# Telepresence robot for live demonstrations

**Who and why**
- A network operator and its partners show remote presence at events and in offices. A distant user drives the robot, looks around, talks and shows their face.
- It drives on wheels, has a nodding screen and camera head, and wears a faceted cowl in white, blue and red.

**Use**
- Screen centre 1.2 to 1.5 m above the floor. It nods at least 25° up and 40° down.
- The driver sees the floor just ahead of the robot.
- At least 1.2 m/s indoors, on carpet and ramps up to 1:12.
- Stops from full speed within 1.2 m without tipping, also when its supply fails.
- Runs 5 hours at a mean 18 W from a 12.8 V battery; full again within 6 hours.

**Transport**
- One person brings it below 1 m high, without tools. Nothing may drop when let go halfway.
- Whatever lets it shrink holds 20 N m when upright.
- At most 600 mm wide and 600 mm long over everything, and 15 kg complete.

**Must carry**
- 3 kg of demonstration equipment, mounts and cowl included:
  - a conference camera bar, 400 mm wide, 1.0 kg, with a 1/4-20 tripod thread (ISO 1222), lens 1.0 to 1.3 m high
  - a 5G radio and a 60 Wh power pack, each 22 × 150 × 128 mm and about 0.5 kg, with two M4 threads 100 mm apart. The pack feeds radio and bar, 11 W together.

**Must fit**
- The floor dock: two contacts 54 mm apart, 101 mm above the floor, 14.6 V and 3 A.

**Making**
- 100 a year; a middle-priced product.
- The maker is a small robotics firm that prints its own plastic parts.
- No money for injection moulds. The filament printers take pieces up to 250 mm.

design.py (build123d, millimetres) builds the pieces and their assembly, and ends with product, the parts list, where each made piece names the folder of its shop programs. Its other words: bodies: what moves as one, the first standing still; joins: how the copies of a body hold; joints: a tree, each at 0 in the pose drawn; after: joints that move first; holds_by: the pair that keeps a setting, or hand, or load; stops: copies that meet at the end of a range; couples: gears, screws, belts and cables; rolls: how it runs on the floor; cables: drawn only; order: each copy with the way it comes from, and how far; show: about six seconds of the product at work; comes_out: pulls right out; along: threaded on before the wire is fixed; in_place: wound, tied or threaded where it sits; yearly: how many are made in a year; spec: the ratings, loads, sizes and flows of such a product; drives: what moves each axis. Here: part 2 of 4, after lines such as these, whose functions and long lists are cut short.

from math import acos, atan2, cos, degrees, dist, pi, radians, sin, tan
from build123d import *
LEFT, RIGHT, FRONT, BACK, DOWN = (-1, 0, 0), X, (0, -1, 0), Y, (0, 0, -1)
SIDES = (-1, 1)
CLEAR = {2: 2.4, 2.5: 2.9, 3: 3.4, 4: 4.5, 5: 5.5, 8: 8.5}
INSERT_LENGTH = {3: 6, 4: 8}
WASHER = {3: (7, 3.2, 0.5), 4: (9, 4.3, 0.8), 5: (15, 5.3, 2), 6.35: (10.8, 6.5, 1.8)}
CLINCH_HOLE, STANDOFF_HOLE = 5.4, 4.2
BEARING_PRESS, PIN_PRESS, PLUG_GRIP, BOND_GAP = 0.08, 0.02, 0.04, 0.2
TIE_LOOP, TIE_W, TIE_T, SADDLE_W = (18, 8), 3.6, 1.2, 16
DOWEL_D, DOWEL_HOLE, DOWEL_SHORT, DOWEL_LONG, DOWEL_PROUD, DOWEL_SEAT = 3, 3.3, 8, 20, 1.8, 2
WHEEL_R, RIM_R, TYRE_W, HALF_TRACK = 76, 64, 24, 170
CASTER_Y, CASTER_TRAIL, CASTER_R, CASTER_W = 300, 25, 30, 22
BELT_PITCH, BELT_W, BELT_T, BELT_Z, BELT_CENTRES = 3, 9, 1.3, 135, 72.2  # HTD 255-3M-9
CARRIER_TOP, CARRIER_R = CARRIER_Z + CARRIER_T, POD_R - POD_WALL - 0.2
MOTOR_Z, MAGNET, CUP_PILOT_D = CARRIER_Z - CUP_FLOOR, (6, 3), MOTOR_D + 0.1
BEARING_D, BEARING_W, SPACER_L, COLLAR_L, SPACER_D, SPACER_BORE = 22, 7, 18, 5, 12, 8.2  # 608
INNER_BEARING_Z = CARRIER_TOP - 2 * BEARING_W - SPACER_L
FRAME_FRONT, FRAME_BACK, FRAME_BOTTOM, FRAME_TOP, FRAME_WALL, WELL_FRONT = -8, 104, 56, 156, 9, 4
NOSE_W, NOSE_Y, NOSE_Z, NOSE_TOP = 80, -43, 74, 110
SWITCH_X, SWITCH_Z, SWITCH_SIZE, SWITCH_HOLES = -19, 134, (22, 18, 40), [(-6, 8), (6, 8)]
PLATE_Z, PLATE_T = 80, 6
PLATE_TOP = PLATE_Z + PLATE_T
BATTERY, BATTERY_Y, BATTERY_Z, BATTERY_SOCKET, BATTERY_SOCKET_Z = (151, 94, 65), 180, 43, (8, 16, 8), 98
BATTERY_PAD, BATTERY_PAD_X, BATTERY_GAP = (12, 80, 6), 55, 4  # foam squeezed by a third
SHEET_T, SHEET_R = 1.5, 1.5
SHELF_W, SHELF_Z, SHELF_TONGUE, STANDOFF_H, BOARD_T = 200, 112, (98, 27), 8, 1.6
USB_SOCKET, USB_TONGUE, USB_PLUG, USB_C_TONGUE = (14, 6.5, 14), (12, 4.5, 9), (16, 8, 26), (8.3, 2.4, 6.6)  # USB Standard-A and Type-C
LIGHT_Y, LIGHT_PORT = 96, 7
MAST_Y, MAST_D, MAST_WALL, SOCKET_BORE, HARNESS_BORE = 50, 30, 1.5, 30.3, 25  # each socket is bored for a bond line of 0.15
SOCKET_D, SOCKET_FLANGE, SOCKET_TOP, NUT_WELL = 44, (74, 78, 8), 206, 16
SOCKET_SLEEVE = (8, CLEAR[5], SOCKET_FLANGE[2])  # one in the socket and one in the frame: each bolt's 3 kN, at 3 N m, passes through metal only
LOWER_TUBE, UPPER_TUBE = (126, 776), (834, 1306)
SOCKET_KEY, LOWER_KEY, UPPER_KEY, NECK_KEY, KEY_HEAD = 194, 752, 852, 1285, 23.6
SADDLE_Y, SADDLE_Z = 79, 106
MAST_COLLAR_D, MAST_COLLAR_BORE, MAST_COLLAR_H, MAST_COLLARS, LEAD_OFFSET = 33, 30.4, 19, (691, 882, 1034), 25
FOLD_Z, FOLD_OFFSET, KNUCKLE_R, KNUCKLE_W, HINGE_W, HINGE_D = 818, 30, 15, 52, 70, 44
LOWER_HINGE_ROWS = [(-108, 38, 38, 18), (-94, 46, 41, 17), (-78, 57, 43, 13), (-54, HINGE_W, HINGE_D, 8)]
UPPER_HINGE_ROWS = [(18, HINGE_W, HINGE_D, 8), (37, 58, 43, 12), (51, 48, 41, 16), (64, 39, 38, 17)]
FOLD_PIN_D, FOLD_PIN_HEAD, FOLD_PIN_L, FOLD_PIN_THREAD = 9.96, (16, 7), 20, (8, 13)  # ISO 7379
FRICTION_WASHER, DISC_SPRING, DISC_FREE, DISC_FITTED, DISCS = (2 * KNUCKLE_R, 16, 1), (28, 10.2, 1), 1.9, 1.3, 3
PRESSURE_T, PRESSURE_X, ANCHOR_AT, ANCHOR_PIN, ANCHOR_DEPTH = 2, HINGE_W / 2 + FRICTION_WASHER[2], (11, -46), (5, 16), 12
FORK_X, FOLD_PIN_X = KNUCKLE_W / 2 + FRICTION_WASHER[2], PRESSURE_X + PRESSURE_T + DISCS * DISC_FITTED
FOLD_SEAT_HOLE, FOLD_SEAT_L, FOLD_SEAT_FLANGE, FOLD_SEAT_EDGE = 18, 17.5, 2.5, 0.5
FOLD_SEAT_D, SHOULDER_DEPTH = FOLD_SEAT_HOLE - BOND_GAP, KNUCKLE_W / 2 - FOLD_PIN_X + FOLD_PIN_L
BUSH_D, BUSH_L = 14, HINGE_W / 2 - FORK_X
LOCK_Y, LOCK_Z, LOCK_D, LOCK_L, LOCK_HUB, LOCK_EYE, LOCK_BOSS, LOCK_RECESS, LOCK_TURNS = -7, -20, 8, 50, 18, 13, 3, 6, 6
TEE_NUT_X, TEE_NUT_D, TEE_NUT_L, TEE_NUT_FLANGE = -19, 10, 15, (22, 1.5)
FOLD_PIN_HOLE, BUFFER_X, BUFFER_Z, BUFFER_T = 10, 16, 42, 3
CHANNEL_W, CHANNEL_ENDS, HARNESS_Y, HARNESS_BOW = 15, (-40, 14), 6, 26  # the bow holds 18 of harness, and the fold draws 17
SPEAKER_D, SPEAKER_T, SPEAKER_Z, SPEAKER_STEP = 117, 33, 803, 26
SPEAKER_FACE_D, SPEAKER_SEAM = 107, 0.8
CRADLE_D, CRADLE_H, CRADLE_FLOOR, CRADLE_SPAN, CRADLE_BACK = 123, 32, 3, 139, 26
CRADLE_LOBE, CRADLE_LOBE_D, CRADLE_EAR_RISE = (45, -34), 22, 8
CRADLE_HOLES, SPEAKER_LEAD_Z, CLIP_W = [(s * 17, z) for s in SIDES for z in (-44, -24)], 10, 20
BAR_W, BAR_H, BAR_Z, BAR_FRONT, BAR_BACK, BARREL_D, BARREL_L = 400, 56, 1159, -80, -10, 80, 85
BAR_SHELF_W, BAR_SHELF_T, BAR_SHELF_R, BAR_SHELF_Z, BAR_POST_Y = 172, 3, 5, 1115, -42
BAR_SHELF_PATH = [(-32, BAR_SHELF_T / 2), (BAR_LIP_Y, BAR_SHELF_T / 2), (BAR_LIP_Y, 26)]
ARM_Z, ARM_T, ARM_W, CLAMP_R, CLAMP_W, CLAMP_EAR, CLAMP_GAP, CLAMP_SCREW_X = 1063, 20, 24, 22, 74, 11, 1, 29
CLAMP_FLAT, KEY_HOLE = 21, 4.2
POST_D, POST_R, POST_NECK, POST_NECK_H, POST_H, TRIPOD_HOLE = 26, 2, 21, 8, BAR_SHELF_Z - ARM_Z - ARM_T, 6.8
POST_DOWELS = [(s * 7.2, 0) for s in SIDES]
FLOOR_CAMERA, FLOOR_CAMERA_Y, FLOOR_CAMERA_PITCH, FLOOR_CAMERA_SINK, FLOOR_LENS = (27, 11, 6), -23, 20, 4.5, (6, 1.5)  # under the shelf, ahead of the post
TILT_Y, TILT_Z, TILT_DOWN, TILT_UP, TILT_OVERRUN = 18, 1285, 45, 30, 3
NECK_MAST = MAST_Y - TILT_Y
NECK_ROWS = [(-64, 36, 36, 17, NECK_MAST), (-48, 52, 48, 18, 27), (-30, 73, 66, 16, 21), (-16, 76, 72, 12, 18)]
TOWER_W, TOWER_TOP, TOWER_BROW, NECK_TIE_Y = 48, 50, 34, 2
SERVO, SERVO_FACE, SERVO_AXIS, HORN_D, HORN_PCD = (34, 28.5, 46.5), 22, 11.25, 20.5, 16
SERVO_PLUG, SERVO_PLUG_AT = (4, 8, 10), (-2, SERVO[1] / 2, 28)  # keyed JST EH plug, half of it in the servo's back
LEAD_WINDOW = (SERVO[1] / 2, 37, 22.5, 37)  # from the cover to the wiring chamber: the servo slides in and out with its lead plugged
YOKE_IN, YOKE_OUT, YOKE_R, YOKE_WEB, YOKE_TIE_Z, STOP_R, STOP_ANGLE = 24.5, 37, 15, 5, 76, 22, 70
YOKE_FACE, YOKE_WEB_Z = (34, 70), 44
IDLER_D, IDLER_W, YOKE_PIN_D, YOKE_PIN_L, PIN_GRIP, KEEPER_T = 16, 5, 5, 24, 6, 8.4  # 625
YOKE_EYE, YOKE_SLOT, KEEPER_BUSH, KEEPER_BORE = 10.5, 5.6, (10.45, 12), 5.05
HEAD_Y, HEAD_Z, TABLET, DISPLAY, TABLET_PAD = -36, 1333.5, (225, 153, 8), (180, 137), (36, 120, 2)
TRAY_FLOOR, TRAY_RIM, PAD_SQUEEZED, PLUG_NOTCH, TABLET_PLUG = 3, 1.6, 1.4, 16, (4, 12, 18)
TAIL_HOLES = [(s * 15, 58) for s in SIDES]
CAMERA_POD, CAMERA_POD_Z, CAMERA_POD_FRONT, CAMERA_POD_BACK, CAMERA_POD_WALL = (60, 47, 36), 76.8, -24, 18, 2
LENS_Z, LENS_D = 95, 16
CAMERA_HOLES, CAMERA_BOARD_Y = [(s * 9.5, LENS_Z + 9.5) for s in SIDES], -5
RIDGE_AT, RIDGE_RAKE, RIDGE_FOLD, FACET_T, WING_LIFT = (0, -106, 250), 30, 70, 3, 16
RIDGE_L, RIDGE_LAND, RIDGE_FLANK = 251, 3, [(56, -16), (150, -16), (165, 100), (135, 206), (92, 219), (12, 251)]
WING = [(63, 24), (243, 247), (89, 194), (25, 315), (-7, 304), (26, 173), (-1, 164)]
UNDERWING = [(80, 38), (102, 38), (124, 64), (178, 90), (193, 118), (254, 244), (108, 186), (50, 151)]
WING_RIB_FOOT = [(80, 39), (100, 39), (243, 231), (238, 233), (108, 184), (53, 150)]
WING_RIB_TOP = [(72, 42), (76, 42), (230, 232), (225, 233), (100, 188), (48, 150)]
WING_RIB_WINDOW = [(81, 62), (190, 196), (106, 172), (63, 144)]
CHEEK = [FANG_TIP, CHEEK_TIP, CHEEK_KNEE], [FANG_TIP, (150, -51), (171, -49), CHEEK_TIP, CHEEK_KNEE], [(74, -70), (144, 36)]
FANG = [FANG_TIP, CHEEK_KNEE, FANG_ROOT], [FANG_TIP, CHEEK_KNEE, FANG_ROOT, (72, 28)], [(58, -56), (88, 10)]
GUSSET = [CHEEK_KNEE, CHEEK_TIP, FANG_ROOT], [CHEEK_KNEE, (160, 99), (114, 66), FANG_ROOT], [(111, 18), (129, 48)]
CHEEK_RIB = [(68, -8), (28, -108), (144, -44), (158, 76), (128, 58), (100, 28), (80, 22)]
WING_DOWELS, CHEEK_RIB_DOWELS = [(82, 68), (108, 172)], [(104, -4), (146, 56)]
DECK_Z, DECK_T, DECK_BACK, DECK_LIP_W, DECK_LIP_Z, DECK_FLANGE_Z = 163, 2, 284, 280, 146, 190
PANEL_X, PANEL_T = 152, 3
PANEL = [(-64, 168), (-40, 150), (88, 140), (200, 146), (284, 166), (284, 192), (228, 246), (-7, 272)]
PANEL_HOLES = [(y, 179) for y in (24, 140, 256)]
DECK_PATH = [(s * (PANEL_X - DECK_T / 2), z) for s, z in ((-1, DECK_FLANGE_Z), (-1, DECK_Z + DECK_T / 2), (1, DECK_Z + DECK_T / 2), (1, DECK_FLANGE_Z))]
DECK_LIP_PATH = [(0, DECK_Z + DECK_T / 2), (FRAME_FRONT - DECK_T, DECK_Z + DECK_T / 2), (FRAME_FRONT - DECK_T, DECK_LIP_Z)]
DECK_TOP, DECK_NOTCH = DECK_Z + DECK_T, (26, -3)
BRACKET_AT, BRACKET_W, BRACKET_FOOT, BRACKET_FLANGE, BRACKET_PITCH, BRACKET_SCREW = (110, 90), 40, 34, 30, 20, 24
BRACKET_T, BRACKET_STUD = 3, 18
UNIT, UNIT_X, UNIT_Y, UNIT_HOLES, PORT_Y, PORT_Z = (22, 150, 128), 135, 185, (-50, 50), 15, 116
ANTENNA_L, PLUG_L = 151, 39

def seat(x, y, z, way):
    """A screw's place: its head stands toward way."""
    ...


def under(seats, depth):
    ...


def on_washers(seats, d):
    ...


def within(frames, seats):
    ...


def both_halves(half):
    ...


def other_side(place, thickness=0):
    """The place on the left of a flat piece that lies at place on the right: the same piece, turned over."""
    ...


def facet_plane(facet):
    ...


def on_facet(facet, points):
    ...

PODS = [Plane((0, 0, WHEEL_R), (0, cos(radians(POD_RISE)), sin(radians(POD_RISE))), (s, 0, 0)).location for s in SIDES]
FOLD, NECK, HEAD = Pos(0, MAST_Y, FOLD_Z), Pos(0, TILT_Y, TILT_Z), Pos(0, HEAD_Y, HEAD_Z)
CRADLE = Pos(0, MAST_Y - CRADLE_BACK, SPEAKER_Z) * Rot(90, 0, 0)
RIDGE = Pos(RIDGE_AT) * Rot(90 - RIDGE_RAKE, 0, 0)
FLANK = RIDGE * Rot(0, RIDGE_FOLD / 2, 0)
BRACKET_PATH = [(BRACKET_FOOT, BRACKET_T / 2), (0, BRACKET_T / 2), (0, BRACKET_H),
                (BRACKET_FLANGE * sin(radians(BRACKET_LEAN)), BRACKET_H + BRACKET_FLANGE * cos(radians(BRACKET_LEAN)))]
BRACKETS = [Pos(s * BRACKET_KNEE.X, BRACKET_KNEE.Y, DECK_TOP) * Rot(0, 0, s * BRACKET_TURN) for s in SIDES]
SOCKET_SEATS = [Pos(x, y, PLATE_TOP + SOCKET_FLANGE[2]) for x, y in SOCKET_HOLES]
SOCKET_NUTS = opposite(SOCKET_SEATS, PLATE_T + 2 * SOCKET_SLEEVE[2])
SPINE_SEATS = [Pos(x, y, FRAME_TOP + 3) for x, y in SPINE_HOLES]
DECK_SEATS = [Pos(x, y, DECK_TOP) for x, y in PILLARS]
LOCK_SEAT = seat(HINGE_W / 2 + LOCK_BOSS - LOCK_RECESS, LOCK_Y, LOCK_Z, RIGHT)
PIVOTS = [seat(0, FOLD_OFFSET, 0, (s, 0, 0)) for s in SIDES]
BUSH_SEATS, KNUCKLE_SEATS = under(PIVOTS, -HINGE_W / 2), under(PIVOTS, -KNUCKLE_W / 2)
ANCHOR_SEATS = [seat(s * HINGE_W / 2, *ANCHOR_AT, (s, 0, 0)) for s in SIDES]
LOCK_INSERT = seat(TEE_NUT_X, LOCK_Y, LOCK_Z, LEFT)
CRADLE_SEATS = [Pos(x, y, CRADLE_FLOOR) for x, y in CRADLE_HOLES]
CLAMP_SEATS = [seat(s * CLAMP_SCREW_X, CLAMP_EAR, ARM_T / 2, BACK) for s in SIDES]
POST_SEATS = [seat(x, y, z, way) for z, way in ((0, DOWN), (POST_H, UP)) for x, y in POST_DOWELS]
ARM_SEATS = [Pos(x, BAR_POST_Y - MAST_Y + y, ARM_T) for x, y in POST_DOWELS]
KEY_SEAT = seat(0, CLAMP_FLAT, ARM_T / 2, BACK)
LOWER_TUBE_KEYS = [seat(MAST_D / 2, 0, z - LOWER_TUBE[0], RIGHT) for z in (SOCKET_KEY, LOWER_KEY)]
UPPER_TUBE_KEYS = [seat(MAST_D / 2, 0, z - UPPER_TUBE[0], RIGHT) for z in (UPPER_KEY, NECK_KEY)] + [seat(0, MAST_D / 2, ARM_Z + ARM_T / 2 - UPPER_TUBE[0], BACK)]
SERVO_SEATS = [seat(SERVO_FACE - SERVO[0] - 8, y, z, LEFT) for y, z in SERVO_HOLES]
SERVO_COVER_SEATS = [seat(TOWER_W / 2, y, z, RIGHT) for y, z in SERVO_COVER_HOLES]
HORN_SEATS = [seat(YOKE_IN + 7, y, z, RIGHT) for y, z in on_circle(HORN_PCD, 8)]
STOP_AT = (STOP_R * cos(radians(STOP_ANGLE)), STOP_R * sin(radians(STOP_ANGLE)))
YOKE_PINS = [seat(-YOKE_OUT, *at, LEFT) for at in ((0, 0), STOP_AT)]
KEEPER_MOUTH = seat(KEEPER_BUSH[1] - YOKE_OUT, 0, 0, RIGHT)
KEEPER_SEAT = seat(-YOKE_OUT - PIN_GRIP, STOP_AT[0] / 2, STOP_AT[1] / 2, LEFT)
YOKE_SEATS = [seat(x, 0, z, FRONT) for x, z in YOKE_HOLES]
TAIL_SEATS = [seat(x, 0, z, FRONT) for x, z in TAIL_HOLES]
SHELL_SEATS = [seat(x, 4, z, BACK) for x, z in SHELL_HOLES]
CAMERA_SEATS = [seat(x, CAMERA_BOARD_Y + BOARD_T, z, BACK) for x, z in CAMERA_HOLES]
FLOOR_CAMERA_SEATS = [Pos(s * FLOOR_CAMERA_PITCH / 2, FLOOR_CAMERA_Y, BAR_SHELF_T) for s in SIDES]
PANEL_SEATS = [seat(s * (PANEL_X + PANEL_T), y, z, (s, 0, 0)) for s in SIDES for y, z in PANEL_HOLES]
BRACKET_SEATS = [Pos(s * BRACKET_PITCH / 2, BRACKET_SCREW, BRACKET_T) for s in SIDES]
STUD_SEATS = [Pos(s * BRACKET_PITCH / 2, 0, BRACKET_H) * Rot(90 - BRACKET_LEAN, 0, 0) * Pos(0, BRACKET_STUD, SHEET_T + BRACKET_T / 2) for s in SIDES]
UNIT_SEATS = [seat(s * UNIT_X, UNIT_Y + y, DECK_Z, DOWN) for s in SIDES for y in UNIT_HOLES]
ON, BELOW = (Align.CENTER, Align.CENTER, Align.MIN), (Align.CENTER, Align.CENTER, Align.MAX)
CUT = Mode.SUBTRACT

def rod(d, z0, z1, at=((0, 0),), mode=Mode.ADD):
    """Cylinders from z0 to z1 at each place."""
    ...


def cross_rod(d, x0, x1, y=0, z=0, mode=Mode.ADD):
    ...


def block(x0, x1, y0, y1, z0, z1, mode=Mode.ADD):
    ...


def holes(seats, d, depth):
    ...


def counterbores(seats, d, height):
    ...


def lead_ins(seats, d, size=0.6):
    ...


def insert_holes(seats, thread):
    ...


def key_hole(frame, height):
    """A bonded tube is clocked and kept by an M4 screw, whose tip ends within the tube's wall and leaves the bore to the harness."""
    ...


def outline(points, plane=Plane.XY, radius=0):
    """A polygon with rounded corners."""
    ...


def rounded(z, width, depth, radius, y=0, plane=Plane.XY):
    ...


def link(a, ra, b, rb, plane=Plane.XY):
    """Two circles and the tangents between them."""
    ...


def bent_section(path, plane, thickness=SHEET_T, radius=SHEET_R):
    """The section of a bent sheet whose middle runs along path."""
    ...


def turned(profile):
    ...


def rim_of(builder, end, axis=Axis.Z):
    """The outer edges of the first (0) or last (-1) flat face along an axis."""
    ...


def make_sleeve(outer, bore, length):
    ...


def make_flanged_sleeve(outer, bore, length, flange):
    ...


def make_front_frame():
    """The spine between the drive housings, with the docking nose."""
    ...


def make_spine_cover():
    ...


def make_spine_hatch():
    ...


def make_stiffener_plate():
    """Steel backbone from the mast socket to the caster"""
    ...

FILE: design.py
def make_caster_fork():
    axle = (CASTER_TRAIL, CASTER_R - PLATE_Z)
    with BuildPart() as fork:
        extrude(outline([(-13, -8), (15, -8), (axle[0] + 11, axle[1] - 7), (axle[0] - 5, axle[1] - 7)], Plane.YZ, 3), CASTER_W / 2 + 3, both=True)
        block(-CASTER_W / 2 - 0.5, CASTER_W / 2 + 0.5, -20, 50, -PLATE_Z, -11.9, CUT)
        rod(40, -11.9, -5)
        rod(12.1, -12, -5, mode=CUT)
        cross_rod(6, -CASTER_W / 2 - 5, CASTER_W / 2 + 5, *axle)
    return fork.part


def make_caster_wheel():
    with BuildPart() as wheel:
        Cylinder(CASTER_R, CASTER_W)
        fillet(wheel.edges().filter_by(GeomType.CIRCLE), 7)
        Hole(3.05)
    return wheel.part


# ---------------------------------------------------------------- mast

def make_mast_socket():
    """Bonded to the lower tube: its four bolts free the whole mast"""
    mast, flange_top = [(0, MAST_Y)], PLATE_TOP + SOCKET_FLANGE[2]
    with BuildPart() as socket:
        extrude(rounded(PLATE_TOP, *SOCKET_FLANGE[:2], 6, MAST_Y), SOCKET_FLANGE[2])
        rod(SOCKET_D, flange_top, SOCKET_TOP, mast)
        for s in SIDES:
            web = [(MAST_Y - 38, flange_top), (MAST_Y + 38, flange_top), (MAST_Y + 10, FRAME_TOP - 4), (MAST_Y - 10, FRAME_TOP - 4)]
            extrude(outline(web, Plane.YZ.offset(s * 16)), 3, both=True)
        cross_rod(12, 0, KEY_HEAD, MAST_Y, SOCKET_KEY)
        rod(SOCKET_BORE, LOWER_TUBE[0], SOCKET_TOP, mast, CUT)
        lead_ins([Pos(0, MAST_Y, SOCKET_TOP)], SOCKET_BORE, 1)
        rod(HARNESS_BORE, flange_top, LOWER_TUBE[0], mast, CUT)
        block(-12, 12, MAST_Y, MAST_Y + SOCKET_D, flange_top, LOWER_TUBE[0] - 4, CUT)
        block(-SADDLE_W / 2, SADDLE_W / 2, SADDLE_Y - 5.5, SADDLE_Y + 5.5, flange_top, SADDLE_Z)  # saddle for the harness tie
        block(-SADDLE_W / 2, SADDLE_W / 2, SADDLE_Y - 2.5, SADDLE_Y + 2.5, SADDLE_Z - TIE_LOOP[1], SADDLE_Z - TIE_LOOP[1] / 2, CUT)
        key_hole(Pos(), SOCKET_KEY)
        holes(SOCKET_SEATS, SOCKET_SLEEVE[0], SOCKET_SLEEVE[2])
    return socket.part


def make_tube(ends, keys):
    with BuildPart() as tube:
        with BuildSketch():
            Circle(MAST_D / 2)
            Circle(MAST_D / 2 - MAST_WALL, mode=CUT)
        extrude(amount=ends[1] - ends[0])
        holes(keys, KEY_HOLE, 2 * MAST_WALL)
    return tube.part


def make_lower_tube():
    return make_tube(LOWER_TUBE, LOWER_TUBE_KEYS)


def make_upper_tube():
    return make_tube(UPPER_TUBE, UPPER_TUBE_KEYS)


def make_mast_collar():
    with BuildPart() as collar:
        rod(MAST_COLLAR_D, 0, MAST_COLLAR_H)
        block(-3, 3, 0, LEAD_OFFSET, 0, MAST_COLLAR_H)
        rod(10, 0, MAST_COLLAR_H, [(0, LEAD_OFFSET)])  # clip for the leads of camera bar and floor camera
        rod(7, 0, MAST_COLLAR_H, [(0, LEAD_OFFSET)], CUT)
        block(-2.5, 2.5, LEAD_OFFSET, LEAD_OFFSET + 6, 0, MAST_COLLAR_H, CUT)
        rod(MAST_COLLAR_BORE, 0, MAST_COLLAR_H, mode=CUT)
    return collar.part


def buffer_boss(z):
    """The two bosses meet on a rubber buffer when the mast is folded"""
    rod(12, MAST_D / 2, FOLD_OFFSET - BUFFER_T / 2, [seat(BUFFER_X, 0, z, BACK)])


def make_lower_hinge():
    """Two knuckles, with the harness in an open channel between them, where no faces close on it"""
    foot, waist, half, lock = LOWER_HINGE_ROWS[0][0], LOWER_HINGE_ROWS[-1], KNUCKLE_W / 2, (LOCK_Y, LOCK_Z)
    cradle, bridge = within([FOLD.inverse() * CRADLE], under(CRADLE_SEATS, CRADLE_FLOOR)), TEE_NUT_D / 2 + 2
    back, top, recess = FOLD_OFFSET + KNUCKLE_R + 5, KNUCKLE_R + 5, FOLD_SEAT_FLANGE + 2 * BOND_GAP
    channel = [(-HINGE_D, top), (-HINGE_D, LOCK_Z + bridge), (LOCK_Y + bridge, LOCK_Z + bridge), (LOCK_Y + bridge, CHANNEL_ENDS[0]), (back, CHANNEL_ENDS[0]), (back, top)]
    with BuildPart() as hinge:
        loft([rounded(*row) for row in LOWER_HINGE_ROWS])
        extrude(rounded(*waist), -waist[0])
        block(half, HINGE_W, -HINGE_D, HINGE_D, LOCK_Z - LOCK_EYE - 1, 0, CUT)
        block(-HINGE_W, -half, -HINGE_D, HINGE_D, LOCK_Z - LOCK_EYE - 1, 0, CUT)
        cross_rod(2 * KNUCKLE_R, -half, half, FOLD_OFFSET)
        extrude(outline([(18, 0), (18, -36), (FOLD_OFFSET + 6, -12), (FOLD_OFFSET, 0)], Plane.YZ), half, both=True)
        cross_rod(2 * LOCK_EYE, half, FORK_X - 0.2, *lock)  # the pad that the knob clamps the cheek on
        buffer_boss(-BUFFER_Z)
        rod(9, -6, 0, cradle)
        insert_holes(cradle, 3)
        rod(SOCKET_BORE, foot, LOWER_TUBE[1] - FOLD_Z, mode=CUT)
        lead_ins([seat(0, 0, foot, DOWN)], SOCKET_BORE)
        rod(HARNESS_BORE, foot, LOCK_Z - bridge, mode=CUT)
        extrude(outline(channel, Plane.YZ, 5), CHANNEL_W / 2, both=True, mode=CUT)
        cross_rod(FOLD_SEAT_HOLE, -half, half, FOLD_OFFSET, 0, CUT)
        holes(KNUCKLE_SEATS, 2 * KNUCKLE_R + 1, recess)
        lead_ins(under(KNUCKLE_SEATS, recess), FOLD_SEAT_HOLE)
        cross_rod(CLEAR[LOCK_D], -half, FORK_X, *lock, CUT)
        holes([LOCK_INSERT], TEE_NUT_D, TEE_NUT_L + 0.5)
        rod(TEE_NUT_FLANGE[0] + 0.5, -TEE_NUT_FLANGE[1], half, [LOCK_INSERT], CUT)
        holes(ANCHOR_SEATS, ANCHOR_PIN[0] - PIN_PRESS, ANCHOR_DEPTH + 2)
        key_hole(FOLD, LOWER_KEY)
    return hinge.part


def make_upper_hinge():
    top, pivot, lock = UPPER_HINGE_ROWS[-1][0], (FOLD_OFFSET, 0), (LOCK_Y, LOCK_Z)
    swing = degrees(atan2(LOCK_Z, LOCK_Y - FOLD_OFFSET))
    with BuildPart() as hinge:
        loft([rounded(*row) for row in UPPER_HINGE_ROWS])
        extrude(rounded(*UPPER_HINGE_ROWS[0]), -UPPER_HINGE_ROWS[0][0])
        cross_rod(2 * KNUCKLE_R + 1, -FORK_X, FORK_X, *pivot, CUT)
        for x in (-HINGE_W / 2, FORK_X):
            extrude(link(pivot, KNUCKLE_R, (6, 7), 10, Plane.YZ.offset(x)), BUSH_L)
            extrude(link(pivot, KNUCKLE_R, lock, LOCK_EYE, Plane.YZ.offset(x)), BUSH_L)
            extrude(outline([(LOCK_Y - LOCK_EYE + 0.5, LOCK_Z), pivot, (10, 4), (-12, 4)], Plane.YZ.offset(x)), BUSH_L)
        cross_rod(2 * LOCK_EYE, HINGE_W / 2, HINGE_W / 2 + LOCK_BOSS, *lock)
        buffer_boss(BUFFER_Z)
        rod(SOCKET_BORE, UPPER_TUBE[0] - FOLD_Z, top, mode=CUT)
        lead_ins([Pos(0, 0, top)], SOCKET_BORE)
        rod(HARNESS_BORE, 0, top, mode=CUT)
        block(-CHANNEL_W / 2, CHANNEL_W / 2, -HINGE_D, HINGE_D, 0, CHANNEL_ENDS[1], CUT)
        holes(BUSH_SEATS, BUSH_D - BEARING_PRESS, BUSH_L)
        lead_ins(BUSH_SEATS, BUSH_D - BEARING_PRESS, 0.4)
        with BuildSketch(Plane.YZ.offset(FORK_X)):  # the slot by which the cheek swings off the lock screw
            with BuildLine():
                path = CenterArc(pivot, dist(pivot, lock), swing, 30)
            SlotArc(path, LOCK_D + 0.6)
        extrude(amount=BUSH_L + LOCK_BOSS, mode=CUT)
        counterbores([LOCK_SEAT], LOCK_HUB + 0.4, LOCK_RECESS)
        key_hole(FOLD, UPPER_KEY)
    return hinge.part


def make_fold_seat():
    """The fold pin screws into it up to the shoulder, and the inner lining runs on its flange, so the springs' force never passes through the knuckle.
    Its knurled shank is bonded in, and cures with fork and pins fitted, which sets both flanges to the fork's width"""
    with BuildPart() as sleeve:
        rod(FOLD_SEAT_D, -FOLD_SEAT_L, 0)
        rod(2 * KNUCKLE_R, -FOLD_SEAT_FLANGE, 0)
        chamfer(rim_of(sleeve, 0) + rim_of(sleeve, -1), FOLD_SEAT_EDGE)
        holes([Pos()], FOLD_PIN_THREAD[0], FOLD_SEAT_L)
        holes([Pos()], FOLD_PIN_HOLE, SHOULDER_DEPTH)
        lead_ins([Pos()], FOLD_PIN_HOLE, FOLD_SEAT_EDGE)
    return sleeve.part


def make_fold_pin():
    (head, height), (thread, length) = FOLD_PIN_HEAD, FOLD_PIN_THREAD
    with BuildPart() as pin:
        rod(head, 0, height)
        rod(FOLD_PIN_D, -FOLD_PIN_L, 0)
        chamfer(rim_of(pin, 0), 0.2)
        rod(thread, -FOLD_PIN_L - length, 0)
        chamfer(rim_of(pin, -1), 0.6)
        extrude(hexagon(height, 5), -4, mode=CUT)
    return pin.part


def make_pressure_plate():
    """Its tail sits on a pin of the lower hinge, so that folding never turns the springs or the fold pin"""
    pivot = (FOLD_OFFSET, 0)
    with BuildPart() as plate:
        extrude(link(pivot, KNUCKLE_R, ANCHOR_AT, 7), PRESSURE_T)
        rod(FOLD_PIN_HOLE + 0.3, 0, PRESSURE_T, [pivot], CUT)
        rod(CLEAR[ANCHOR_PIN[0]], 0, PRESSURE_T, [ANCHOR_AT], CUT)
    return plate.part


def make_disc_spring():
    outer, bore, thickness = DISC_SPRING
    with BuildPart() as spring:
        turned([(outer / 2, 0), (outer / 2, thickness), (bore / 2, DISC_FITTED), (bore / 2, DISC_FITTED - thickness)])
    return spring.part


def make_lock_knob():
    with BuildPart() as knob:
        with BuildSketch(Plane.XY.offset(10)):
            Circle(16)
            with PolarLocations(18, 6):
                Circle(5, mode=CUT)
        extrude(amount=10)
        rod(LOCK_HUB, 0, 10)
        rod(LOCK_D, -LOCK_L, 0)
    return knob.part


def make_speaker_cradle():
    bore, step = SPEAKER_D / 2 + 0.3, CRADLE_FLOOR + SPEAKER_STEP
    ears = [(x, y + CRADLE_EAR_RISE) for x, y in ((48, -40), (CRADLE_SPAN / 2 - 2, -18), (CRADLE_SPAN / 2, 0), (CRADLE_SPAN / 2 - 4, 21), (36, 37))]
    with BuildPart() as cradle:
        extrude(outline(both_halves(ears), radius=5), CRADLE_H - 10)
        fillet(rim_of(cradle, -1), 3)
        rod(CRADLE_D, 0, CRADLE_H)
        fillet(rim_of(cradle, -1), 1.2)
        extrude(link((0, 0), bore, CRADLE_LOBE, CRADLE_LOBE_D / 2), CRADLE_H / 2)
        rod(2 * bore, CRADLE_FLOOR, CRADLE_H, mode=CUT)
        for s in SIDES:  # two clips, cut free of the rim, each with a ramped barb
            with Locations((0, s * bore, CRADLE_FLOOR)), GridLocations(CLIP_W + 1, 0, 2, 1):
                Box(1, 10, CRADLE_H, align=ON, mode=CUT)
            barb = [(s * (bore + 0.5), step), (s * (bore - 1.25), step), (s * (bore - 1.25), step + 0.4), (s * (bore + 0.5), CRADLE_H)]
            extrude(outline(barb, Plane.YZ), CLIP_W / 4, both=True)
        holes(CRADLE_SEATS, CLEAR[3], CRADLE_FLOOR)
        lead_ins(CRADLE_SEATS, CLEAR[3], 1.7)
        rod(20, 0, CRADLE_FLOOR, [(0, SPEAKER_LEAD_Z)], CUT)
    return cradle.part


def make_speakerphone():
    r = SPEAKER_D / 2
    with BuildPart() as speaker:
        with BuildSketch(Plane.XZ):
            with BuildLine():
                Polyline((0, SPEAKER_T), (0, 0), (r - 4, 0), (r, 6), (r, SPEAKER_STEP), (r - 1, SPEAKER_STEP), (r - 1, SPEAKER_T - 3))
                TangentArc((0, SPEAKER_T), (r - 1, SPEAKER_T - 3), tangent=(1, 0))
            make_face()
        revolve(axis=Axis.Z)
        with BuildSketch(Plane.XY.offset(SPEAKER_T)):  # the seam between its glossy face and its rim
            Circle(SPEAKER_FACE_D / 2 + SPEAKER_SEAM)
            Circle(SPEAKER_FACE_D / 2, mode=CUT)
        extrude(amount=-3.5, mode=CUT)
    return speaker.part


# ---------------------------------------------------------------- camera bar

def clamp_outline(way, reach=0):
    """Half of the mast clamp, toward way along Y, with an arm that reaches out to the post."""
    with BuildSketch() as half:
        Circle(CLAMP_R)
        Rectangle(CLAMP_W, 2 * CLAMP_EAR)
        if reach:
            SlotCenterToCenter(2 * reach, ARM_W, rotation=90)
        fillet(half.vertices().filter_by(lambda v: 1 < abs(v.Y) < CLAMP_R - 1 and abs(v.X) < CLAMP_R), 5.5)
        fillet(half.vertices().filter_by(lambda v: abs(v.X) > CLAMP_W / 2 - 1), 3)
        Circle(MAST_D / 2, mode=CUT)
        with Locations((0, way * (CLAMP_GAP - 100))):
            Rectangle(2 * CLAMP_W, 200, mode=CUT)
    return half.sketch


def make_bar_arm():
    with BuildPart() as arm:
        extrude(clamp_outline(-1, MAST_Y - BAR_POST_Y), ARM_T)
        rod(TRIPOD_HOLE, 0, ARM_T, [(0, BAR_POST_Y - MAST_Y)], CUT)
        holes(CLAMP_SEATS, 5, 2 * CLAMP_EAR)
        holes(ARM_SEATS, DOWEL_D + 0.1, 2 * DOWEL_SEAT)
    return arm.part


def make_clamp_cap():
    """The tip of its middle screw enters the mast and keeps the camera bar facing forward"""
    with BuildPart() as cap:
        extrude(clamp_outline(1), ARM_T)
        split(bisect_by=Plane(KEY_SEAT), keep=Keep.BOTTOM)
        holes(CLAMP_SEATS, CLEAR[5], CLAMP_EAR)
        holes([KEY_SEAT], 4, CLAMP_EAR)
    return cap.part


def make_bar_post():
    """Two dowels in each end clock it to the arm and the shelf to it; the shelf's lip squares the bar"""
    with BuildPart() as post:
        rod(POST_D, 0, POST_H - POST_NECK_H)
        fillet(rim_of(post, -1), POST_R)
        rod(POST_NECK, 0, POST_H)
        rod(TRIPOD_HOLE, 0, POST_H, mode=CUT)
        holes(POST_SEATS, DOWEL_D - PIN_PRESS, DOWEL_SHORT)
    return post.part


def make_bar_shelf():
    with BuildPart() as shelf:
        extrude(bent_section(BAR_SHELF_PATH, Plane.YZ, BAR_SHELF_T, BAR_SHELF_T), BAR_SHELF_W / 2, both=True)
        fillet(shelf.edges().filter_by(Axis.Z).group_by(Axis.Y)[0] + shelf.edges().filter_by(Axis.Y).group_by(Axis.Z)[-1], BAR_SHELF_R)
        rod(TRIPOD_HOLE, 0, BAR_SHELF_T, mode=CUT)  # for the 1/4-20 UNC tripod screw
        rod(DOWEL_HOLE, 0, BAR_SHELF_T, POST_DOWELS, CUT)
        holes(FLOOR_CAMERA_SEATS, CLEAR[2], BAR_SHELF_T)
        lead_ins(FLOOR_CAMERA_SEATS, CLEAR[2], (FLOOR_CAMERA_SINK - CLEAR[2]) / 2)
    return shelf.part


def make_floor_camera():
    """Looks down from under the camera bar, and sees the cowl's points, the tyres beside the cowl and the floor right up to both"""
    width, depth, height = FLOOR_CAMERA
    with BuildPart() as camera:
        extrude(rounded(0, width, depth, 1, FLOOR_CAMERA_Y), -height)
        rod(FLOOR_LENS[0], -height - FLOOR_LENS[1], -height, [(0, FLOOR_CAMERA_Y)])
        holes(under(FLOOR_CAMERA_SEATS, BAR_SHELF_T), 2, height)
    return camera.part


def make_camera_bar():
    depth, foot = BAR_BACK - BAR_FRONT, BAR_SHELF_Z + BAR_SHELF_T - BAR_Z
    with BuildPart() as bar:
        with BuildSketch(), Locations((0, 5)):
            SlotOverall(BAR_W - 6, BAR_H + 10)
        with BuildSketch(Plane.XY.offset(depth - 3)):
            SlotOverall(BAR_W, BAR_H + 2)
        loft()
        rod(BARREL_D, 0, depth + 4)
        block(-80, 80, foot, -20, 4, depth - 8)
        holes([seat(0, foot, BAR_BACK - BAR_POST_Y, FRONT)], 6.35, 8)
    return bar.part


def make_bar_grille():
    with BuildPart() as grille:
        with BuildSketch():
            SlotOverall(BAR_W - 2, BAR_H)
        extrude(amount=3)
        fillet(rim_of(grille, -1), 2)
        rod(BARREL_D, 0, 3, mode=CUT)
        split(bisect_by=Plane.YZ)
    return grille.part


def make_bar_lens():
    r, height = BARREL_D / 2, BARREL_L - (BAR_BACK - BAR_FRONT) - 4
    with BuildPart() as lens:
        turned([(0, 0), (r, 0), (r, height - 4), (r - 2, height - 2), (r - 6, height - 2), (r - 9, 2), (r - 10, 2), (r - 13, height),
                (r - 17, height), (11, height - 4), (8, height - 2.5), (0, height - 2)])
    return lens.part


# ---------------------------------------------------------------- neck and head

def brow(front, top):
    """The upper front corner leans back as the head does when it looks up, and leaves a finger room"""
    return [(front + (top - TOWER_BROW) * tan(radians(TILT_UP)), top), (front, TOWER_BROW)]


def servo_cover_outline(grow=0):
    """It shuts the servo's pocket and the lead's window, and leaves the mast screw free."""
    front, waist, back, bottom, sill, top = -16.3, 24.5, 40, -13, 18, 47
    with BuildSketch(Plane.YZ.offset(SERVO_FACE + 0.2)) as sketch:
        add(outline([(front, bottom), (waist, bottom), (waist, sill), (back, sill), (back, top), *brow(front, top)], radius=5))
        if grow:
            offset(amount=grow)
    return sketch.sketch

def make_neck():
    foot, (shoulder, _, depth, _, middle), half = NECK_ROWS[0][0], NECK_ROWS[-1], TOWER_W / 2
    front, back, mast, tube_top = middle - depth / 2, middle + depth / 2, [(0, NECK_MAST)], UPPER_TUBE[1] - TILT_Z
    idler = [seat(-half, 0, 0, LEFT)]
    with BuildPart() as neck:
        with BuildSketch(Plane.YZ) as tower:
            Polygon((front, shoulder), (back, shoulder), (back, TOWER_TOP), *brow(front, TOWER_TOP), align=None)
            fillet(tower.vertices().sort_by_distance((back, TOWER_TOP))[0], 26)
            fillet(tower.vertices().sort_by_distance((front, TOWER_TOP))[:2], 6)
        extrude(amount=half, both=True)
        loft([rounded(*row) for row in NECK_ROWS])
        for s in SIDES:  # room for a finger under the yoke's arms when the head looks down
            extrude(outline([(5, shoulder + 0.2), (front - 6, shoulder - 14), (front - 6, shoulder + 0.2)], Plane.YZ.offset(s * half)), s * 20, mode=CUT)
        rod(SOCKET_BORE, foot, tube_top, mast, CUT)
        lead_ins([seat(0, NECK_MAST, foot, DOWN)], SOCKET_BORE)
        rod(HARNESS_BORE, tube_top, tube_top + 14, mast, CUT)
        extrude(outline([(front - 1, 36), (12, 36), (12, 27), (42, 27), (42, 39), (32, 46), (front - 1, 46)], Plane.YZ), 11, both=True, mode=CUT)
        block(SERVO_FACE - SERVO[0], half, -SERVO[1] / 2 - 0.25, SERVO[1] / 2 + 0.25, -SERVO_AXIS - 0.25, SERVO[2] - SERVO_AXIS + 1.25, CUT)
        block(-11, half, *LEAD_WINDOW, CUT)
        extrude(servo_cover_outline(0.2), 2, mode=CUT)
        holes(SERVO_COVER_SEATS, 1.8, 9)
        holes(SERVO_SEATS, CLEAR[2.5], 8)
        counterbores(SERVO_SEATS, 5, 6)
        holes(idler, IDLER_D - BEARING_PRESS, IDLER_W)
        holes(idler, IDLER_D - 4, IDLER_W + 1.5)
        lead_ins(idler, IDLER_D - BEARING_PRESS, 0.4)
        with BuildSketch(Plane.YZ.offset(-half)):  # groove for the stop peg
            with BuildLine():
                path = CenterArc((0, 0), STOP_R, STOP_ANGLE - TILT_UP - TILT_OVERRUN, TILT_UP + TILT_DOWN + 2 * TILT_OVERRUN)
            SlotArc(path, YOKE_PIN_D + 1)
        extrude(amount=IDLER_W + 1, mode=CUT)
        with Locations((0, NECK_TIE_Y, TOWER_TOP)), GridLocations(SADDLE_W + 5, 0, 2, 1):  # slots for the harness tie
            Box(5, 5.4, TIE_LOOP[1] + 2, align=BELOW, mode=CUT)
        key_hole(NECK, NECK_KEY)
    return neck.part


def make_servo_cover():
    with BuildPart() as cover:
        extrude(servo_cover_outline(), TOWER_W / 2 - SERVO_FACE - 0.2)
        cross_rod(HORN_D + 1, SERVO_FACE, YOKE_IN, mode=CUT)
        holes(SERVO_COVER_SEATS, 2.6, 2)
    return cover.part


def make_yoke():
    """Driven by the servo's horn on the right. The left arm is slotted, and slides over the idler pin, which stands ready in its bearing"""
    face = HEAD_Y + TRAY_FLOOR - TILT_Y
    with BuildPart() as yoke:
        extrude(outline([(face, YOKE_FACE[0]), (-9, 10), (4, 27), (face + 14, YOKE_FACE[1]), (face, YOKE_FACE[1])], Plane.YZ), YOKE_OUT, both=True)
        extrude(link((0, 0), YOKE_R, STOP_AT, 8, Plane.YZ), YOKE_OUT, both=True)
        block(-YOKE_IN, YOKE_IN, face + YOKE_WEB, STOP_R, -YOKE_R, YOKE_FACE[1], CUT)
        block(-YOKE_IN, YOKE_IN, face, STOP_R, -YOKE_R, YOKE_WEB_Z, CUT)
        block(-SADDLE_W / 2, SADDLE_W / 2, face, face + YOKE_WEB, YOKE_FACE[1], YOKE_TIE_Z + 5.5)  # saddle for the harness tie
        block(-SADDLE_W / 2, SADDLE_W / 2, face, face + 1.6, YOKE_TIE_Z - 2.5, YOKE_TIE_Z + 2.5, CUT)
        holes(HORN_SEATS, CLEAR[2], 7)
        counterbores(HORN_SEATS, 4.4, 8)
        holes(YOKE_PINS[:1], YOKE_EYE, YOKE_OUT - YOKE_IN)
        lead_ins(YOKE_PINS[:1], YOKE_EYE, 0.4)
        block(-YOKE_OUT, -YOKE_IN, 0, STOP_R, -YOKE_SLOT / 2, YOKE_SLOT / 2, CUT)
        chamfer(yoke.edges().filter_by(Axis.X).sort_by_distance((-YOKE_OUT, YOKE_R, 0))[:2], 1)
        holes(YOKE_PINS[1:], YOKE_PIN_D - PIN_PRESS, YOKE_OUT - YOKE_IN)
        lead_ins(YOKE_PINS[1:], YOKE_PIN_D - PIN_PRESS, 0.3)
        holes(under([KEEPER_SEAT], PIN_GRIP), 2.3, 9)
        insert_holes(within([NECK.inverse() * HEAD], under(YOKE_SEATS, TRAY_FLOOR)), 3)
    return yoke.part


def make_pin_keeper():
    """Its bush slides over the idler pin and centres it in the yoke's eye, so no fitting force passes through the balls.
    With it off, the stop peg stands out for pliers and the head comes away from the servo"""
    with BuildPart() as keeper:
        extrude(link((0, 0), 6, STOP_AT, 6, Plane.YZ.offset(-YOKE_OUT - KEEPER_T)), KEEPER_T)
        chamfer(rim_of(keeper, 0, Axis.X), 1)
        rod(KEEPER_BUSH[0], -KEEPER_BUSH[1], 0, [KEEPER_MOUTH])
        chamfer(rim_of(keeper, -1, Axis.X), 0.5)
        holes([KEEPER_MOUTH], KEEPER_BORE, KEEPER_BUSH[1])
        lead_ins([KEEPER_MOUTH], KEEPER_BORE, 0.4)
        counterbores(YOKE_PINS, CLEAR[YOKE_PIN_D], PIN_GRIP + 0.4)
        holes([KEEPER_SEAT], 3.3, PIN_GRIP)
        counterbores([KEEPER_SEAT], 6.2, KEEPER_T)
    return keeper.part


def make_servo_case():
    with BuildPart() as case:
        extrude(rounded(SERVO_FACE, SERVO[1], SERVO[2], 2, SERVO[2] / 2 - SERVO_AXIS, Plane.YZ), -SERVO[0])
        cross_rod(HORN_D + 0.1, SERVO_FACE - 4, SERVO_FACE, mode=CUT)
        holes(under(SERVO_SEATS, 8), 2.5, 5)
        with Locations(SERVO_PLUG_AT):
            Box(SERVO_PLUG[0] - PLUG_GRIP, *SERVO_PLUG[1:], mode=CUT)
    return case.part


def make_servo_plug():
    with BuildPart() as plug:
        Box(*SERVO_PLUG)
        chamfer(rim_of(plug, 0, Axis.Y), 0.4)
    return plug.part


def make_servo_horn():
    with BuildPart() as horn:
        cross_rod(HORN_D, SERVO_FACE - 4, YOKE_IN)
        holes(under(HORN_SEATS, 7), 2, 4)
    return horn.part


def make_tablet_carrier():
    """A tray, open at the top: the tablet slides down behind four lips and the camera pod shuts it in."""
    width, height, depth = TABLET[0] + 0.6, TABLET[1], TABLET[2] + PAD_SQUEEZED
    with BuildPart() as carrier:
        extrude(rounded(-TRAY_FLOOR, width + 2 * TRAY_RIM, height + TRAY_RIM, 7.5, -TRAY_RIM / 2, Plane.XZ), TRAY_FLOOR + depth)
        chamfer(rim_of(carrier, -1, Axis.Y), 2)
        block(-width, width, -depth, 0, height / 2 - 9, height, CUT)
        extrude(rounded(0, width, 2 * height, 6, height / 2, Plane.XZ), depth, mode=CUT)
        with Locations((0, -depth - 0.6, 0)), Locations(*[(s * width / 2, 0, z) for s in SIDES for z in (-50, 50)]):
            Box(2 * TRAY_RIM, 1.2, 24)
        holes(YOKE_SEATS + TAIL_SEATS, CLEAR[3], TRAY_FLOOR)
        lead_ins(YOKE_SEATS + TAIL_SEATS, CLEAR[3], 1.7)
        block(width / 2 - 1, width, -depth, TRAY_FLOOR, -PLUG_NOTCH / 2, PLUG_NOTCH / 2, CUT)  # for the tablet's plug
    return carrier.part


def make_tablet():
    with BuildPart() as tablet:
        extrude(rounded(0, *TABLET[:2], 6.5), TABLET[2])
        fillet(rim_of(tablet, 0), 2)
        with Locations((0, 0, TABLET[2])):
            Box(*DISPLAY, 1, align=BELOW, mode=CUT)
        holes([Pos(-(TABLET[0] + DISPLAY[0]) / 4, 0, TABLET[2])], 3, 0.3)  # its own camera's window
        with Locations((TABLET[0] / 2, 0, TABLET[2] / 2)):  # USB Type-C socket
            Box(2 * USB_C_TONGUE[2], USB_C_TONGUE[0] - PLUG_GRIP, USB_C_TONGUE[1], mode=CUT)
    return tablet.part


def make_tablet_plug():
    """A flat Type-C plug that turns back round the tablet's edge"""
    (head, width, tail), middle = TABLET_PLUG, -PAD_SQUEEZED - TABLET[2] / 2
    back = TRAY_FLOOR + 0.5
    with BuildPart() as plug:
        extrude(outline([(0, middle - 3), (head, middle - 3), (head, back + 5), (-tail, back + 5), (-tail, back), (0, back)], radius=1), width / 2, both=True)
        with Locations((-USB_C_TONGUE[2] / 2, middle)):
            Box(*USB_C_TONGUE[::-1])
    return plug.part


def camera_pod_outline(y, inset=0):
    foot, top, height = CAMERA_POD
    with BuildSketch(Plane.XZ.offset(-y)) as sketch:
        Polygon(*both_halves([(foot / 2 - inset, CAMERA_POD_Z + inset), (top / 2 - inset, CAMERA_POD_Z + height - inset)]), align=None)
        fillet(sketch.vertices().group_by(Axis.Y)[-1], 9 - inset)
    return sketch.sketch


def make_pod_front():
    inside = CAMERA_POD_FRONT + CAMERA_POD_WALL
    with BuildPart() as shell:
        extrude(camera_pod_outline(0), -CAMERA_POD_FRONT)
        chamfer(rim_of(shell, 0, Axis.Y), 1.5)
        extrude(camera_pod_outline(0, CAMERA_POD_WALL), -inside, mode=CUT)
        rod(7.5, inside, 0, under(SHELL_SEATS, 4))
        holes(under(SHELL_SEATS, 4), 2.3, 11)
        rod(5.5, inside - CAMERA_BOARD_Y, 0, under(CAMERA_SEATS, BOARD_T))
        holes(under(CAMERA_SEATS, BOARD_T), 1.8, 7)
        holes([seat(0, CAMERA_POD_FRONT, LENS_Z, FRONT)], LENS_D + 0.6, CAMERA_POD_WALL)
    return shell.part


def make_pod_back():
    tail = TAIL_HOLES[0][1] - 10
    with BuildPart() as shell:
        extrude(camera_pod_outline(0), -CAMERA_POD_BACK)
        extrude(outline(both_halves([(20, tail), (CAMERA_POD[0] / 2, CAMERA_POD_Z)]), Plane.XZ.offset(-TRAY_FLOOR)), TRAY_FLOOR - CAMERA_POD_BACK)
        chamfer(rim_of(shell, -1, Axis.Y), 2.5)
        extrude(rounded(0, 29, 31, 3, LENS_Z - 1, Plane.XZ), CAMERA_POD_WALL - CAMERA_POD_BACK, mode=CUT)
        block(-8, 8, TRAY_FLOOR, CAMERA_POD_BACK - 4, tail, LENS_Z, CUT)  # duct for the camera's lead
        holes(SHELL_SEATS, 3.3, 4)
        counterbores(SHELL_SEATS, 6.2, CAMERA_POD_BACK)
        insert_holes(under(TAIL_SEATS, TRAY_FLOOR), 3)
    return shell.part


def make_front_camera():
    lens, length = [seat(0, CAMERA_BOARD_Y, LENS_Z, FRONT)], CAMERA_BOARD_Y - CAMERA_POD_FRONT + 1.5
    with BuildPart() as camera:
        extrude(rounded(-CAMERA_BOARD_Y, 25, 25, 2, LENS_Z, Plane.XZ), -BOARD_T)
        rod(LENS_D, 0, length, lens)
        lead_ins(under(lens, -length), LENS_D - 6, 1.5)
        holes(CAMERA_SEATS, CLEAR[2], BOARD_T)
    return camera.part


# ---------------------------------------------------------------- cowl

def make_cowl_ridge():
    lean, reach = radians(RIDGE_FOLD / 2), max(u for u, _ in RIDGE_FLANK) + 5
    crest = -SHEET_T / 2 / cos(lean)
    path = [(s * reach * cos(lean), crest - abs(s) * reach * sin(lean)) for s in (-1, 0, 1)]
    waste = [(RIDGE_LAND, 0), *RIDGE_FLANK, (RIDGE_FLANK[-1][0], RIDGE_L + 5), (reach + 5, RIDGE_L + 5), (reach + 5, -30), (RIDGE_LAND, -30)]
    with BuildPart() as ridge:
        extrude(bent_section(path, Plane.XZ.offset(-RIDGE_L)), RIDGE_L + 20)
        for s in SIDES:
            flank = Rot(0, s * RIDGE_FOLD / 2, 0)
            extrude(outline([(s * u, v) for u, v in waste], Plane(flank)), 2, both=True, mode=CUT)
            holes([flank * Pos(s * u, v) for u, v in WING_DOWELS + CHEEK_RIB_DOWELS], DOWEL_HOLE, SHEET_T)
        block(-RIDGE_LAND, RIDGE_LAND, -30, 0, -10, 1, CUT)
        holes(within([RIDGE.inverse() * b for b in BRACKETS], STUD_SEATS), 4, SHEET_T)
    return ridge.part


def make_facet(corners, pegs, depth=DOWEL_SEAT):
    """Two holes in its back set it on its rib while the glue cures"""
    with BuildPart() as facet:
        with BuildSketch() as sketch:
            add(outline(corners))
            offset(amount=-0.2, kind=Kind.INTERSECTION)
            fillet(sketch.vertices(), 1.5)
        extrude(amount=FACET_T)
        rod(DOWEL_HOLE, 0, depth, pegs, CUT)
    return facet.part


def make_right_cowl_wing():
    return make_facet(WING, WING_DOWELS)


def make_cowl_underwing():
    return make_facet(UNDERWING, WING_DOWELS, FACET_T)


def make_right_cowl_cheek():
    return make_facet(on_facet(CHEEK, CHEEK[1]), on_facet(CHEEK, CHEEK[2]))


def make_right_cowl_fang():
    return make_facet(on_facet(FANG, FANG[1]), on_facet(FANG, FANG[2]))


def make_right_cowl_gusset():
    return make_facet(on_facet(GUSSET, GUSSET[1]), on_facet(GUSSET, GUSSET[2]))


def make_right_wing_rib():
    with BuildPart() as rib:
        foot, top = outline(WING_RIB_FOOT, Plane.XY.offset(FACET_T + 1.2), 2), outline(WING_RIB_TOP, Plane.XY.offset(WING_LIFT - 1.2), 2)
        loft([foot, top], ruled=True)
        extrude(foot, -1.2)
        extrude(top, 1.2)
        with BuildSketch():
            add(outline(WING_RIB_WINDOW, radius=3))
            with Locations(*WING_DOWELS):
                Circle(9, mode=CUT)
                Circle((DOWEL_D + BOND_GAP) / 2)
        extrude(amount=WING_LIFT, mode=CUT)
    return rib.part


def make_right_cheek_rib():
    """A wedge on the ridge's flank, with a face and two pegs for each of cheek, fang and gusset"""
    peg = make_pin(DOWEL_D, DOWEL_PROUD + 1)
    with BuildPart() as valley:
        extrude(outline(CHEEK_RIB, radius=3), 40)
        split(bisect_by=facet_plane(FANG))
        split(bisect_by=facet_plane(GUSSET))
    with BuildPart() as rib:
        extrude(outline(CHEEK_RIB, radius=3), 40)
        add(valley.part, mode=CUT)
        split(bisect_by=facet_plane(CHEEK), keep=Keep.BOTTOM)
        for facet in (CHEEK, FANG, GUSSET):
            with Locations(facet_plane(facet).offset(-1)), Locations(*on_facet(facet, facet[2])):
                add(peg)
        rod(DOWEL_D + BOND_GAP, 0, DOWEL_SHORT - DOWEL_PROUD, CHEEK_RIB_DOWELS, CUT)
    return rib.part


def mirrored(right):
    with BuildPart() as left:
        mirror(right, about=Plane.XY)
    return left.part


def make_left_cowl_wing():
    return mirrored(make_right_cowl_wing())


def make_left_cowl_cheek():
    return mirrored(make_right_cowl_cheek())


def make_left_cowl_fang():
    return mirrored(make_right_cowl_fang())


def make_left_cowl_gusset():
    return mirrored(make_right_cowl_gusset())


def make_left_wing_rib():
    return mirrored(make_right_wing_rib())


def make_left_cheek_rib():
    return mirrored(make_right_cheek_rib())


def make_cowl_bracket():
    with BuildPart() as bracket:
        extrude(bent_section(BRACKET_PATH, Plane.YZ, BRACKET_T, BRACKET_T), BRACKET_W / 2, both=True)
        holes(under(STUD_SEATS, SHEET_T), CLEAR[5], BRACKET_T)
        holes(BRACKET_SEATS, 4, BRACKET_T)  # for two studs, which find the deck's holes and take their nuts from below
    return bracket.part


def deck_holes():
    """Diameters, each with its places."""
    return {5: DECK_SEATS + UNIT_SEATS, CLEAR[5]: within(BRACKETS, BRACKET_SEATS)}


def deck_slot():
    """Open to the back, so that the cowl slides off forward with the mast in place"""
    half, end = SOCKET_D / 2 + 2, MAST_Y - 3
    with BuildSketch() as slot:
        Polygon(*both_halves([(half, end), (half, DECK_BACK - 8), (half + 10, DECK_BACK + 2)]), align=None)
        with Locations((0, end)):
            Circle(half)
    return slot.sketch


def make_cowl_deck():
    with BuildPart() as deck:
        extrude(bent_section(DECK_PATH, Plane.XZ, DECK_T, DECK_T), -DECK_BACK)
        extrude(bent_section(DECK_LIP_PATH, Plane.YZ, DECK_T, DECK_T), DECK_LIP_W / 2, both=True)
        block(SWITCH_X - DECK_NOTCH[0] / 2, SWITCH_X + DECK_NOTCH[0] / 2, NOSE_Y, DECK_NOTCH[1], DECK_LIP_Z, DECK_TOP, CUT)
        extrude(deck_slot(), DECK_TOP, mode=CUT)
        for d, places in deck_holes().items():
            rod(d, DECK_Z, DECK_TOP, [tuple(p.position)[:2] for p in places], CUT)
        holes(under(PANEL_SEATS, PANEL_T), CLINCH_HOLE, DECK_T)
    return deck.part


def make_side_panel():
    with BuildPart() as panel:
        extrude(outline(PANEL, radius=3), PANEL_T)
        rod(CLEAR[5], 0, PANEL_T, PANEL_HOLES, CUT)
    return panel.part


def make_deck_unit():
    """The case of the radio and of the power pack; the folded head hangs between them with over 9 to each"""
    with BuildPart() as unit:
        extrude(rounded(0, *UNIT[:2], 6), UNIT[2])
        fillet(rim_of(unit, -1), 3)
        rod(4, 0, 8, [(0, y) for y in UNIT_HOLES], CUT)
    return unit.part


def make_antenna():
    with BuildPart() as antenna:
        turned([(0, 0), (6, 0), (6, 14), (4.5, 16), (4.5, ANTENNA_L - 75), (11, ANTENNA_L - 14), (10, ANTENNA_L), (0, ANTENNA_L)])
        fillet(rim_of(antenna, -1), 6)
    return antenna.part


def make_power_plug():
    with BuildPart() as plug:
        turned([(0, 0), (10, 0), (10, PLUG_L - 10), (6, PLUG_L), (0, PLUG_L)])
    return plug.part


# ---------------------------------------------------------------- standard parts

def hexagon(z, across_flats):
    with BuildSketch(Plane.XY.offset(z)) as sketch:
        RegularPolygon(across_flats / 2, 6, major_radius=False)
    return sketch.sketch


def make_cap_screw(d, length):
    head, key = {2: (3.8, 1.5), 2.5: (4.5, 2), 3: (5.5, 2.5), 4: (7, 3), 5: (8.5, 4), 6.35: (9.5, 4.8)}[d]
    with BuildPart() as screw:
        rod(head, 0, d)
        rod(d, -length, 0)
        extrude(hexagon(d, key), -0.55 * d, mode=CUT)
    return screw.part


def make_button_screw(d, length):
    with BuildPart() as screw:
        rod(1.9 * d, 0, 0.55 * d)
        fillet(rim_of(screw, -1), 0.45 * d)
        rod(d, -length, 0)
        extrude(hexagon(0.55 * d, d / 2 + 0.5), -0.35 * d, mode=CUT)
    return screw.part


def make_countersunk_screw(d, length):
    with BuildPart() as screw:
        turned([(0, 0), (1.12 * d, 0), (d / 2, -0.62 * d), (d / 2, -length), (0, -length)])
        extrude(hexagon(0, {2: 1.3, 3: 2}[d]), -0.44 * d, mode=CUT)
    return screw.part


def make_tapping_screw(d, length):
    with BuildPart() as screw:
        turned([(0, -length), (0.1 * d, -length), (d / 2, 0.8 * d - length), (d / 2, 0), (0.95 * d, 0), (0.95 * d, 0.83 * d), (0, 0.83 * d)])
        fillet(rim_of(screw, -1), 0.35 * d)
        with Locations(Pos(0, 0, 0.83 * d), Pos(0, 0, 0.83 * d) * Rot(0, 0, 90)):
            Box(d, 0.2 * d, 0.4 * d, align=BELOW, mode=CUT)
    return screw.part


def make_set_screw(d, length):
    with BuildPart() as screw:
        rod(d, -length, 0)
        chamfer(rim_of(screw, 0), 0.4)
        extrude(hexagon(0, d / 2), -d / 2, mode=CUT)
    return screw.part


def make_locknut(d):
    flats, body, height = {4: (7, 3.2, 5), 5: (8, 4.7, 6.2), 8: (13, 6.8, 9.2)}[d]
    with BuildPart() as nut:
        extrude(hexagon(0, flats), body)
        rod(0.9 * flats, body, height)
        rod(d, 0, height, mode=CUT)
    return nut.part


def make_insert(d):
    with BuildPart() as insert:
        rod(d + 1, -INSERT_LENGTH[d], 0)
        holes([(0, 0)], d, INSERT_LENGTH[d])
    return insert.part


def make_clinch_nut():
    with BuildPart() as nut:
        turned([(2, -0.9), (CLINCH_HOLE / 2, -0.9), (CLINCH_HOLE / 2, 0), (3.95, 0), (3.95, 2), (2, 2)])
    return nut.part


def make_buffer():
    with BuildPart() as buffer:
        rod(10, -BUFFER_T, 0)
        fillet(rim_of(buffer, 0), 1)
    return buffer.part


def make_pin(d, length):
    with BuildPart() as pin:
        rod(d, 0, length)
        chamfer(pin.edges().filter_by(GeomType.CIRCLE), 0.2)
    return pin.part


def make_washer(d):
    return make_sleeve(*WASHER[d])


def make_cable_tie():
    with BuildPart() as tie:
        extrude(rounded(0, TIE_LOOP[0] + 2 * TIE_T, TIE_LOOP[1] + 2 * TIE_T, 1 + TIE_T), TIE_W / 2, both=True)
        extrude(rounded(0, *TIE_LOOP, 1), TIE_W / 2, both=True, mode=CUT)
        block(TIE_LOOP[0] / 2, TIE_LOOP[0] / 2 + 3.5, -1, 3, -2.4, 2.4)
    return tie.part


def copies_at(places, piece):
    return [place * piece for place in places]


def in_pods(piece, *seats):
    return copies_at(within(PODS, seats), piece)


def on_pivots(piece, *places):
    return copies_at(within(within([FOLD], PIVOTS), places), piece)


def flank_dowels(places, start, length):
    right = [FLANK * Pos(u, v, start) for u, v in places]
    return copies_at([other_side(place, length) for place in right] + right, make_pin(DOWEL_D, length))


def on_flanks(piece, place):
    return copies_at([other_side(FLANK * place, FACET_T), FLANK * place], piece)


if __name__ == "__main__":
    insert_3, insert_4, clinch_nut, deck_unit = make_insert(3), make_insert(4), make_clinch_nut(), make_deck_unit()
    button_3x6, button_4x8, sunk_3x8, tapping_22 = make_button_screw(3, 6), make_button_screw(4, 8), make_countersunk_screw(3, 8), make_tapping_screw(2.2, 6.5)
    cap_4x14, locknut_5 = make_cap_screw(4, 14), make_locknut(5)
    wheel_bearings = Pos(0, 0, CARRIER_TOP - BEARING_W), Pos(0, 0, INNER_BEARING_Z)
    motor, hub, caster = Pos(BELT_CENTRES, 0, MOTOR_Z), Pos(0, 0, HALF_TRACK), Pos(0, CASTER_Y, PLATE_Z)
    bar_shelf, idler = Pos(0, BAR_POST_Y, BAR_SHELF_Z), NECK * seat(-TOWER_W / 2, 0, 0, RIGHT)
    clamp, screen = Pos(0, MAST_Y, ARM_Z), HEAD * Rot(90, 0, 0)
    pad_heights, yoke_pin = (BATTERY_Z - BATTERY_GAP, SHELF_Z - BATTERY_PAD[2]), make_pin(YOKE_PIN_D, YOKE_PIN_L)
    ties = (Pos(0, SADDLE_Y, SADDLE_Z) * Rot(90, 0, 0), Pos(0, HEAD_Y + TRAY_FLOOR + 1.6 + TIE_LOOP[1] / 2, TILT_Z + YOKE_TIE_Z),
            NECK * Pos(0, NECK_TIE_Y, TOWER_TOP - TIE_LOOP[1] / 2) * Rot(90, 0, 0))
    cheek, fang, gusset = (FLANK * facet_plane(facet).location for facet in (CHEEK, FANG, GUSSET))
    wing = FLANK * Pos(0, 0, WING_LIFT)
    assembly = Compound(children=[
        Pos() * make_front_frame(),  # Front frame-1
        Pos(0, 0, PLATE_Z) * make_stiffener_plate(),  # Stiffener plate-1
        Pos(0, LIGHT_Y, PLATE_TOP + 1.5) * make_flanged_sleeve(LIGHT_PORT + 0.3, 4, PLATE_T + 1.5, (11, 1.5)),  # Grommet-1
        Pos() * make_mast_socket(),  # Mast socket-1
        *copies_at(under(SOCKET_SEATS + SOCKET_NUTS, SOCKET_SLEEVE[2]), make_sleeve(*SOCKET_SLEEVE)),  # Socket sleeve
        *copies_at(SOCKET_SEATS + SOCKET_NUTS, make_washer(5)),  # Socket washer
        *copies_at(on_washers(SOCKET_SEATS, 5), make_cap_screw(5, 35)),  # Socket bolt
        *copies_at(on_washers(SOCKET_NUTS, 5), locknut_5),  # Socket nut
        Pos() * make_spine_cover(),  # Spine cover-1
        Pos() * make_spine_hatch(),  # Spine hatch-1
        *copies_at(SPINE_SEATS, make_cap_screw(3, 8)),  # Spine screw
        *copies_at(under(SPINE_SEATS, 3), insert_3),  # Spine insert
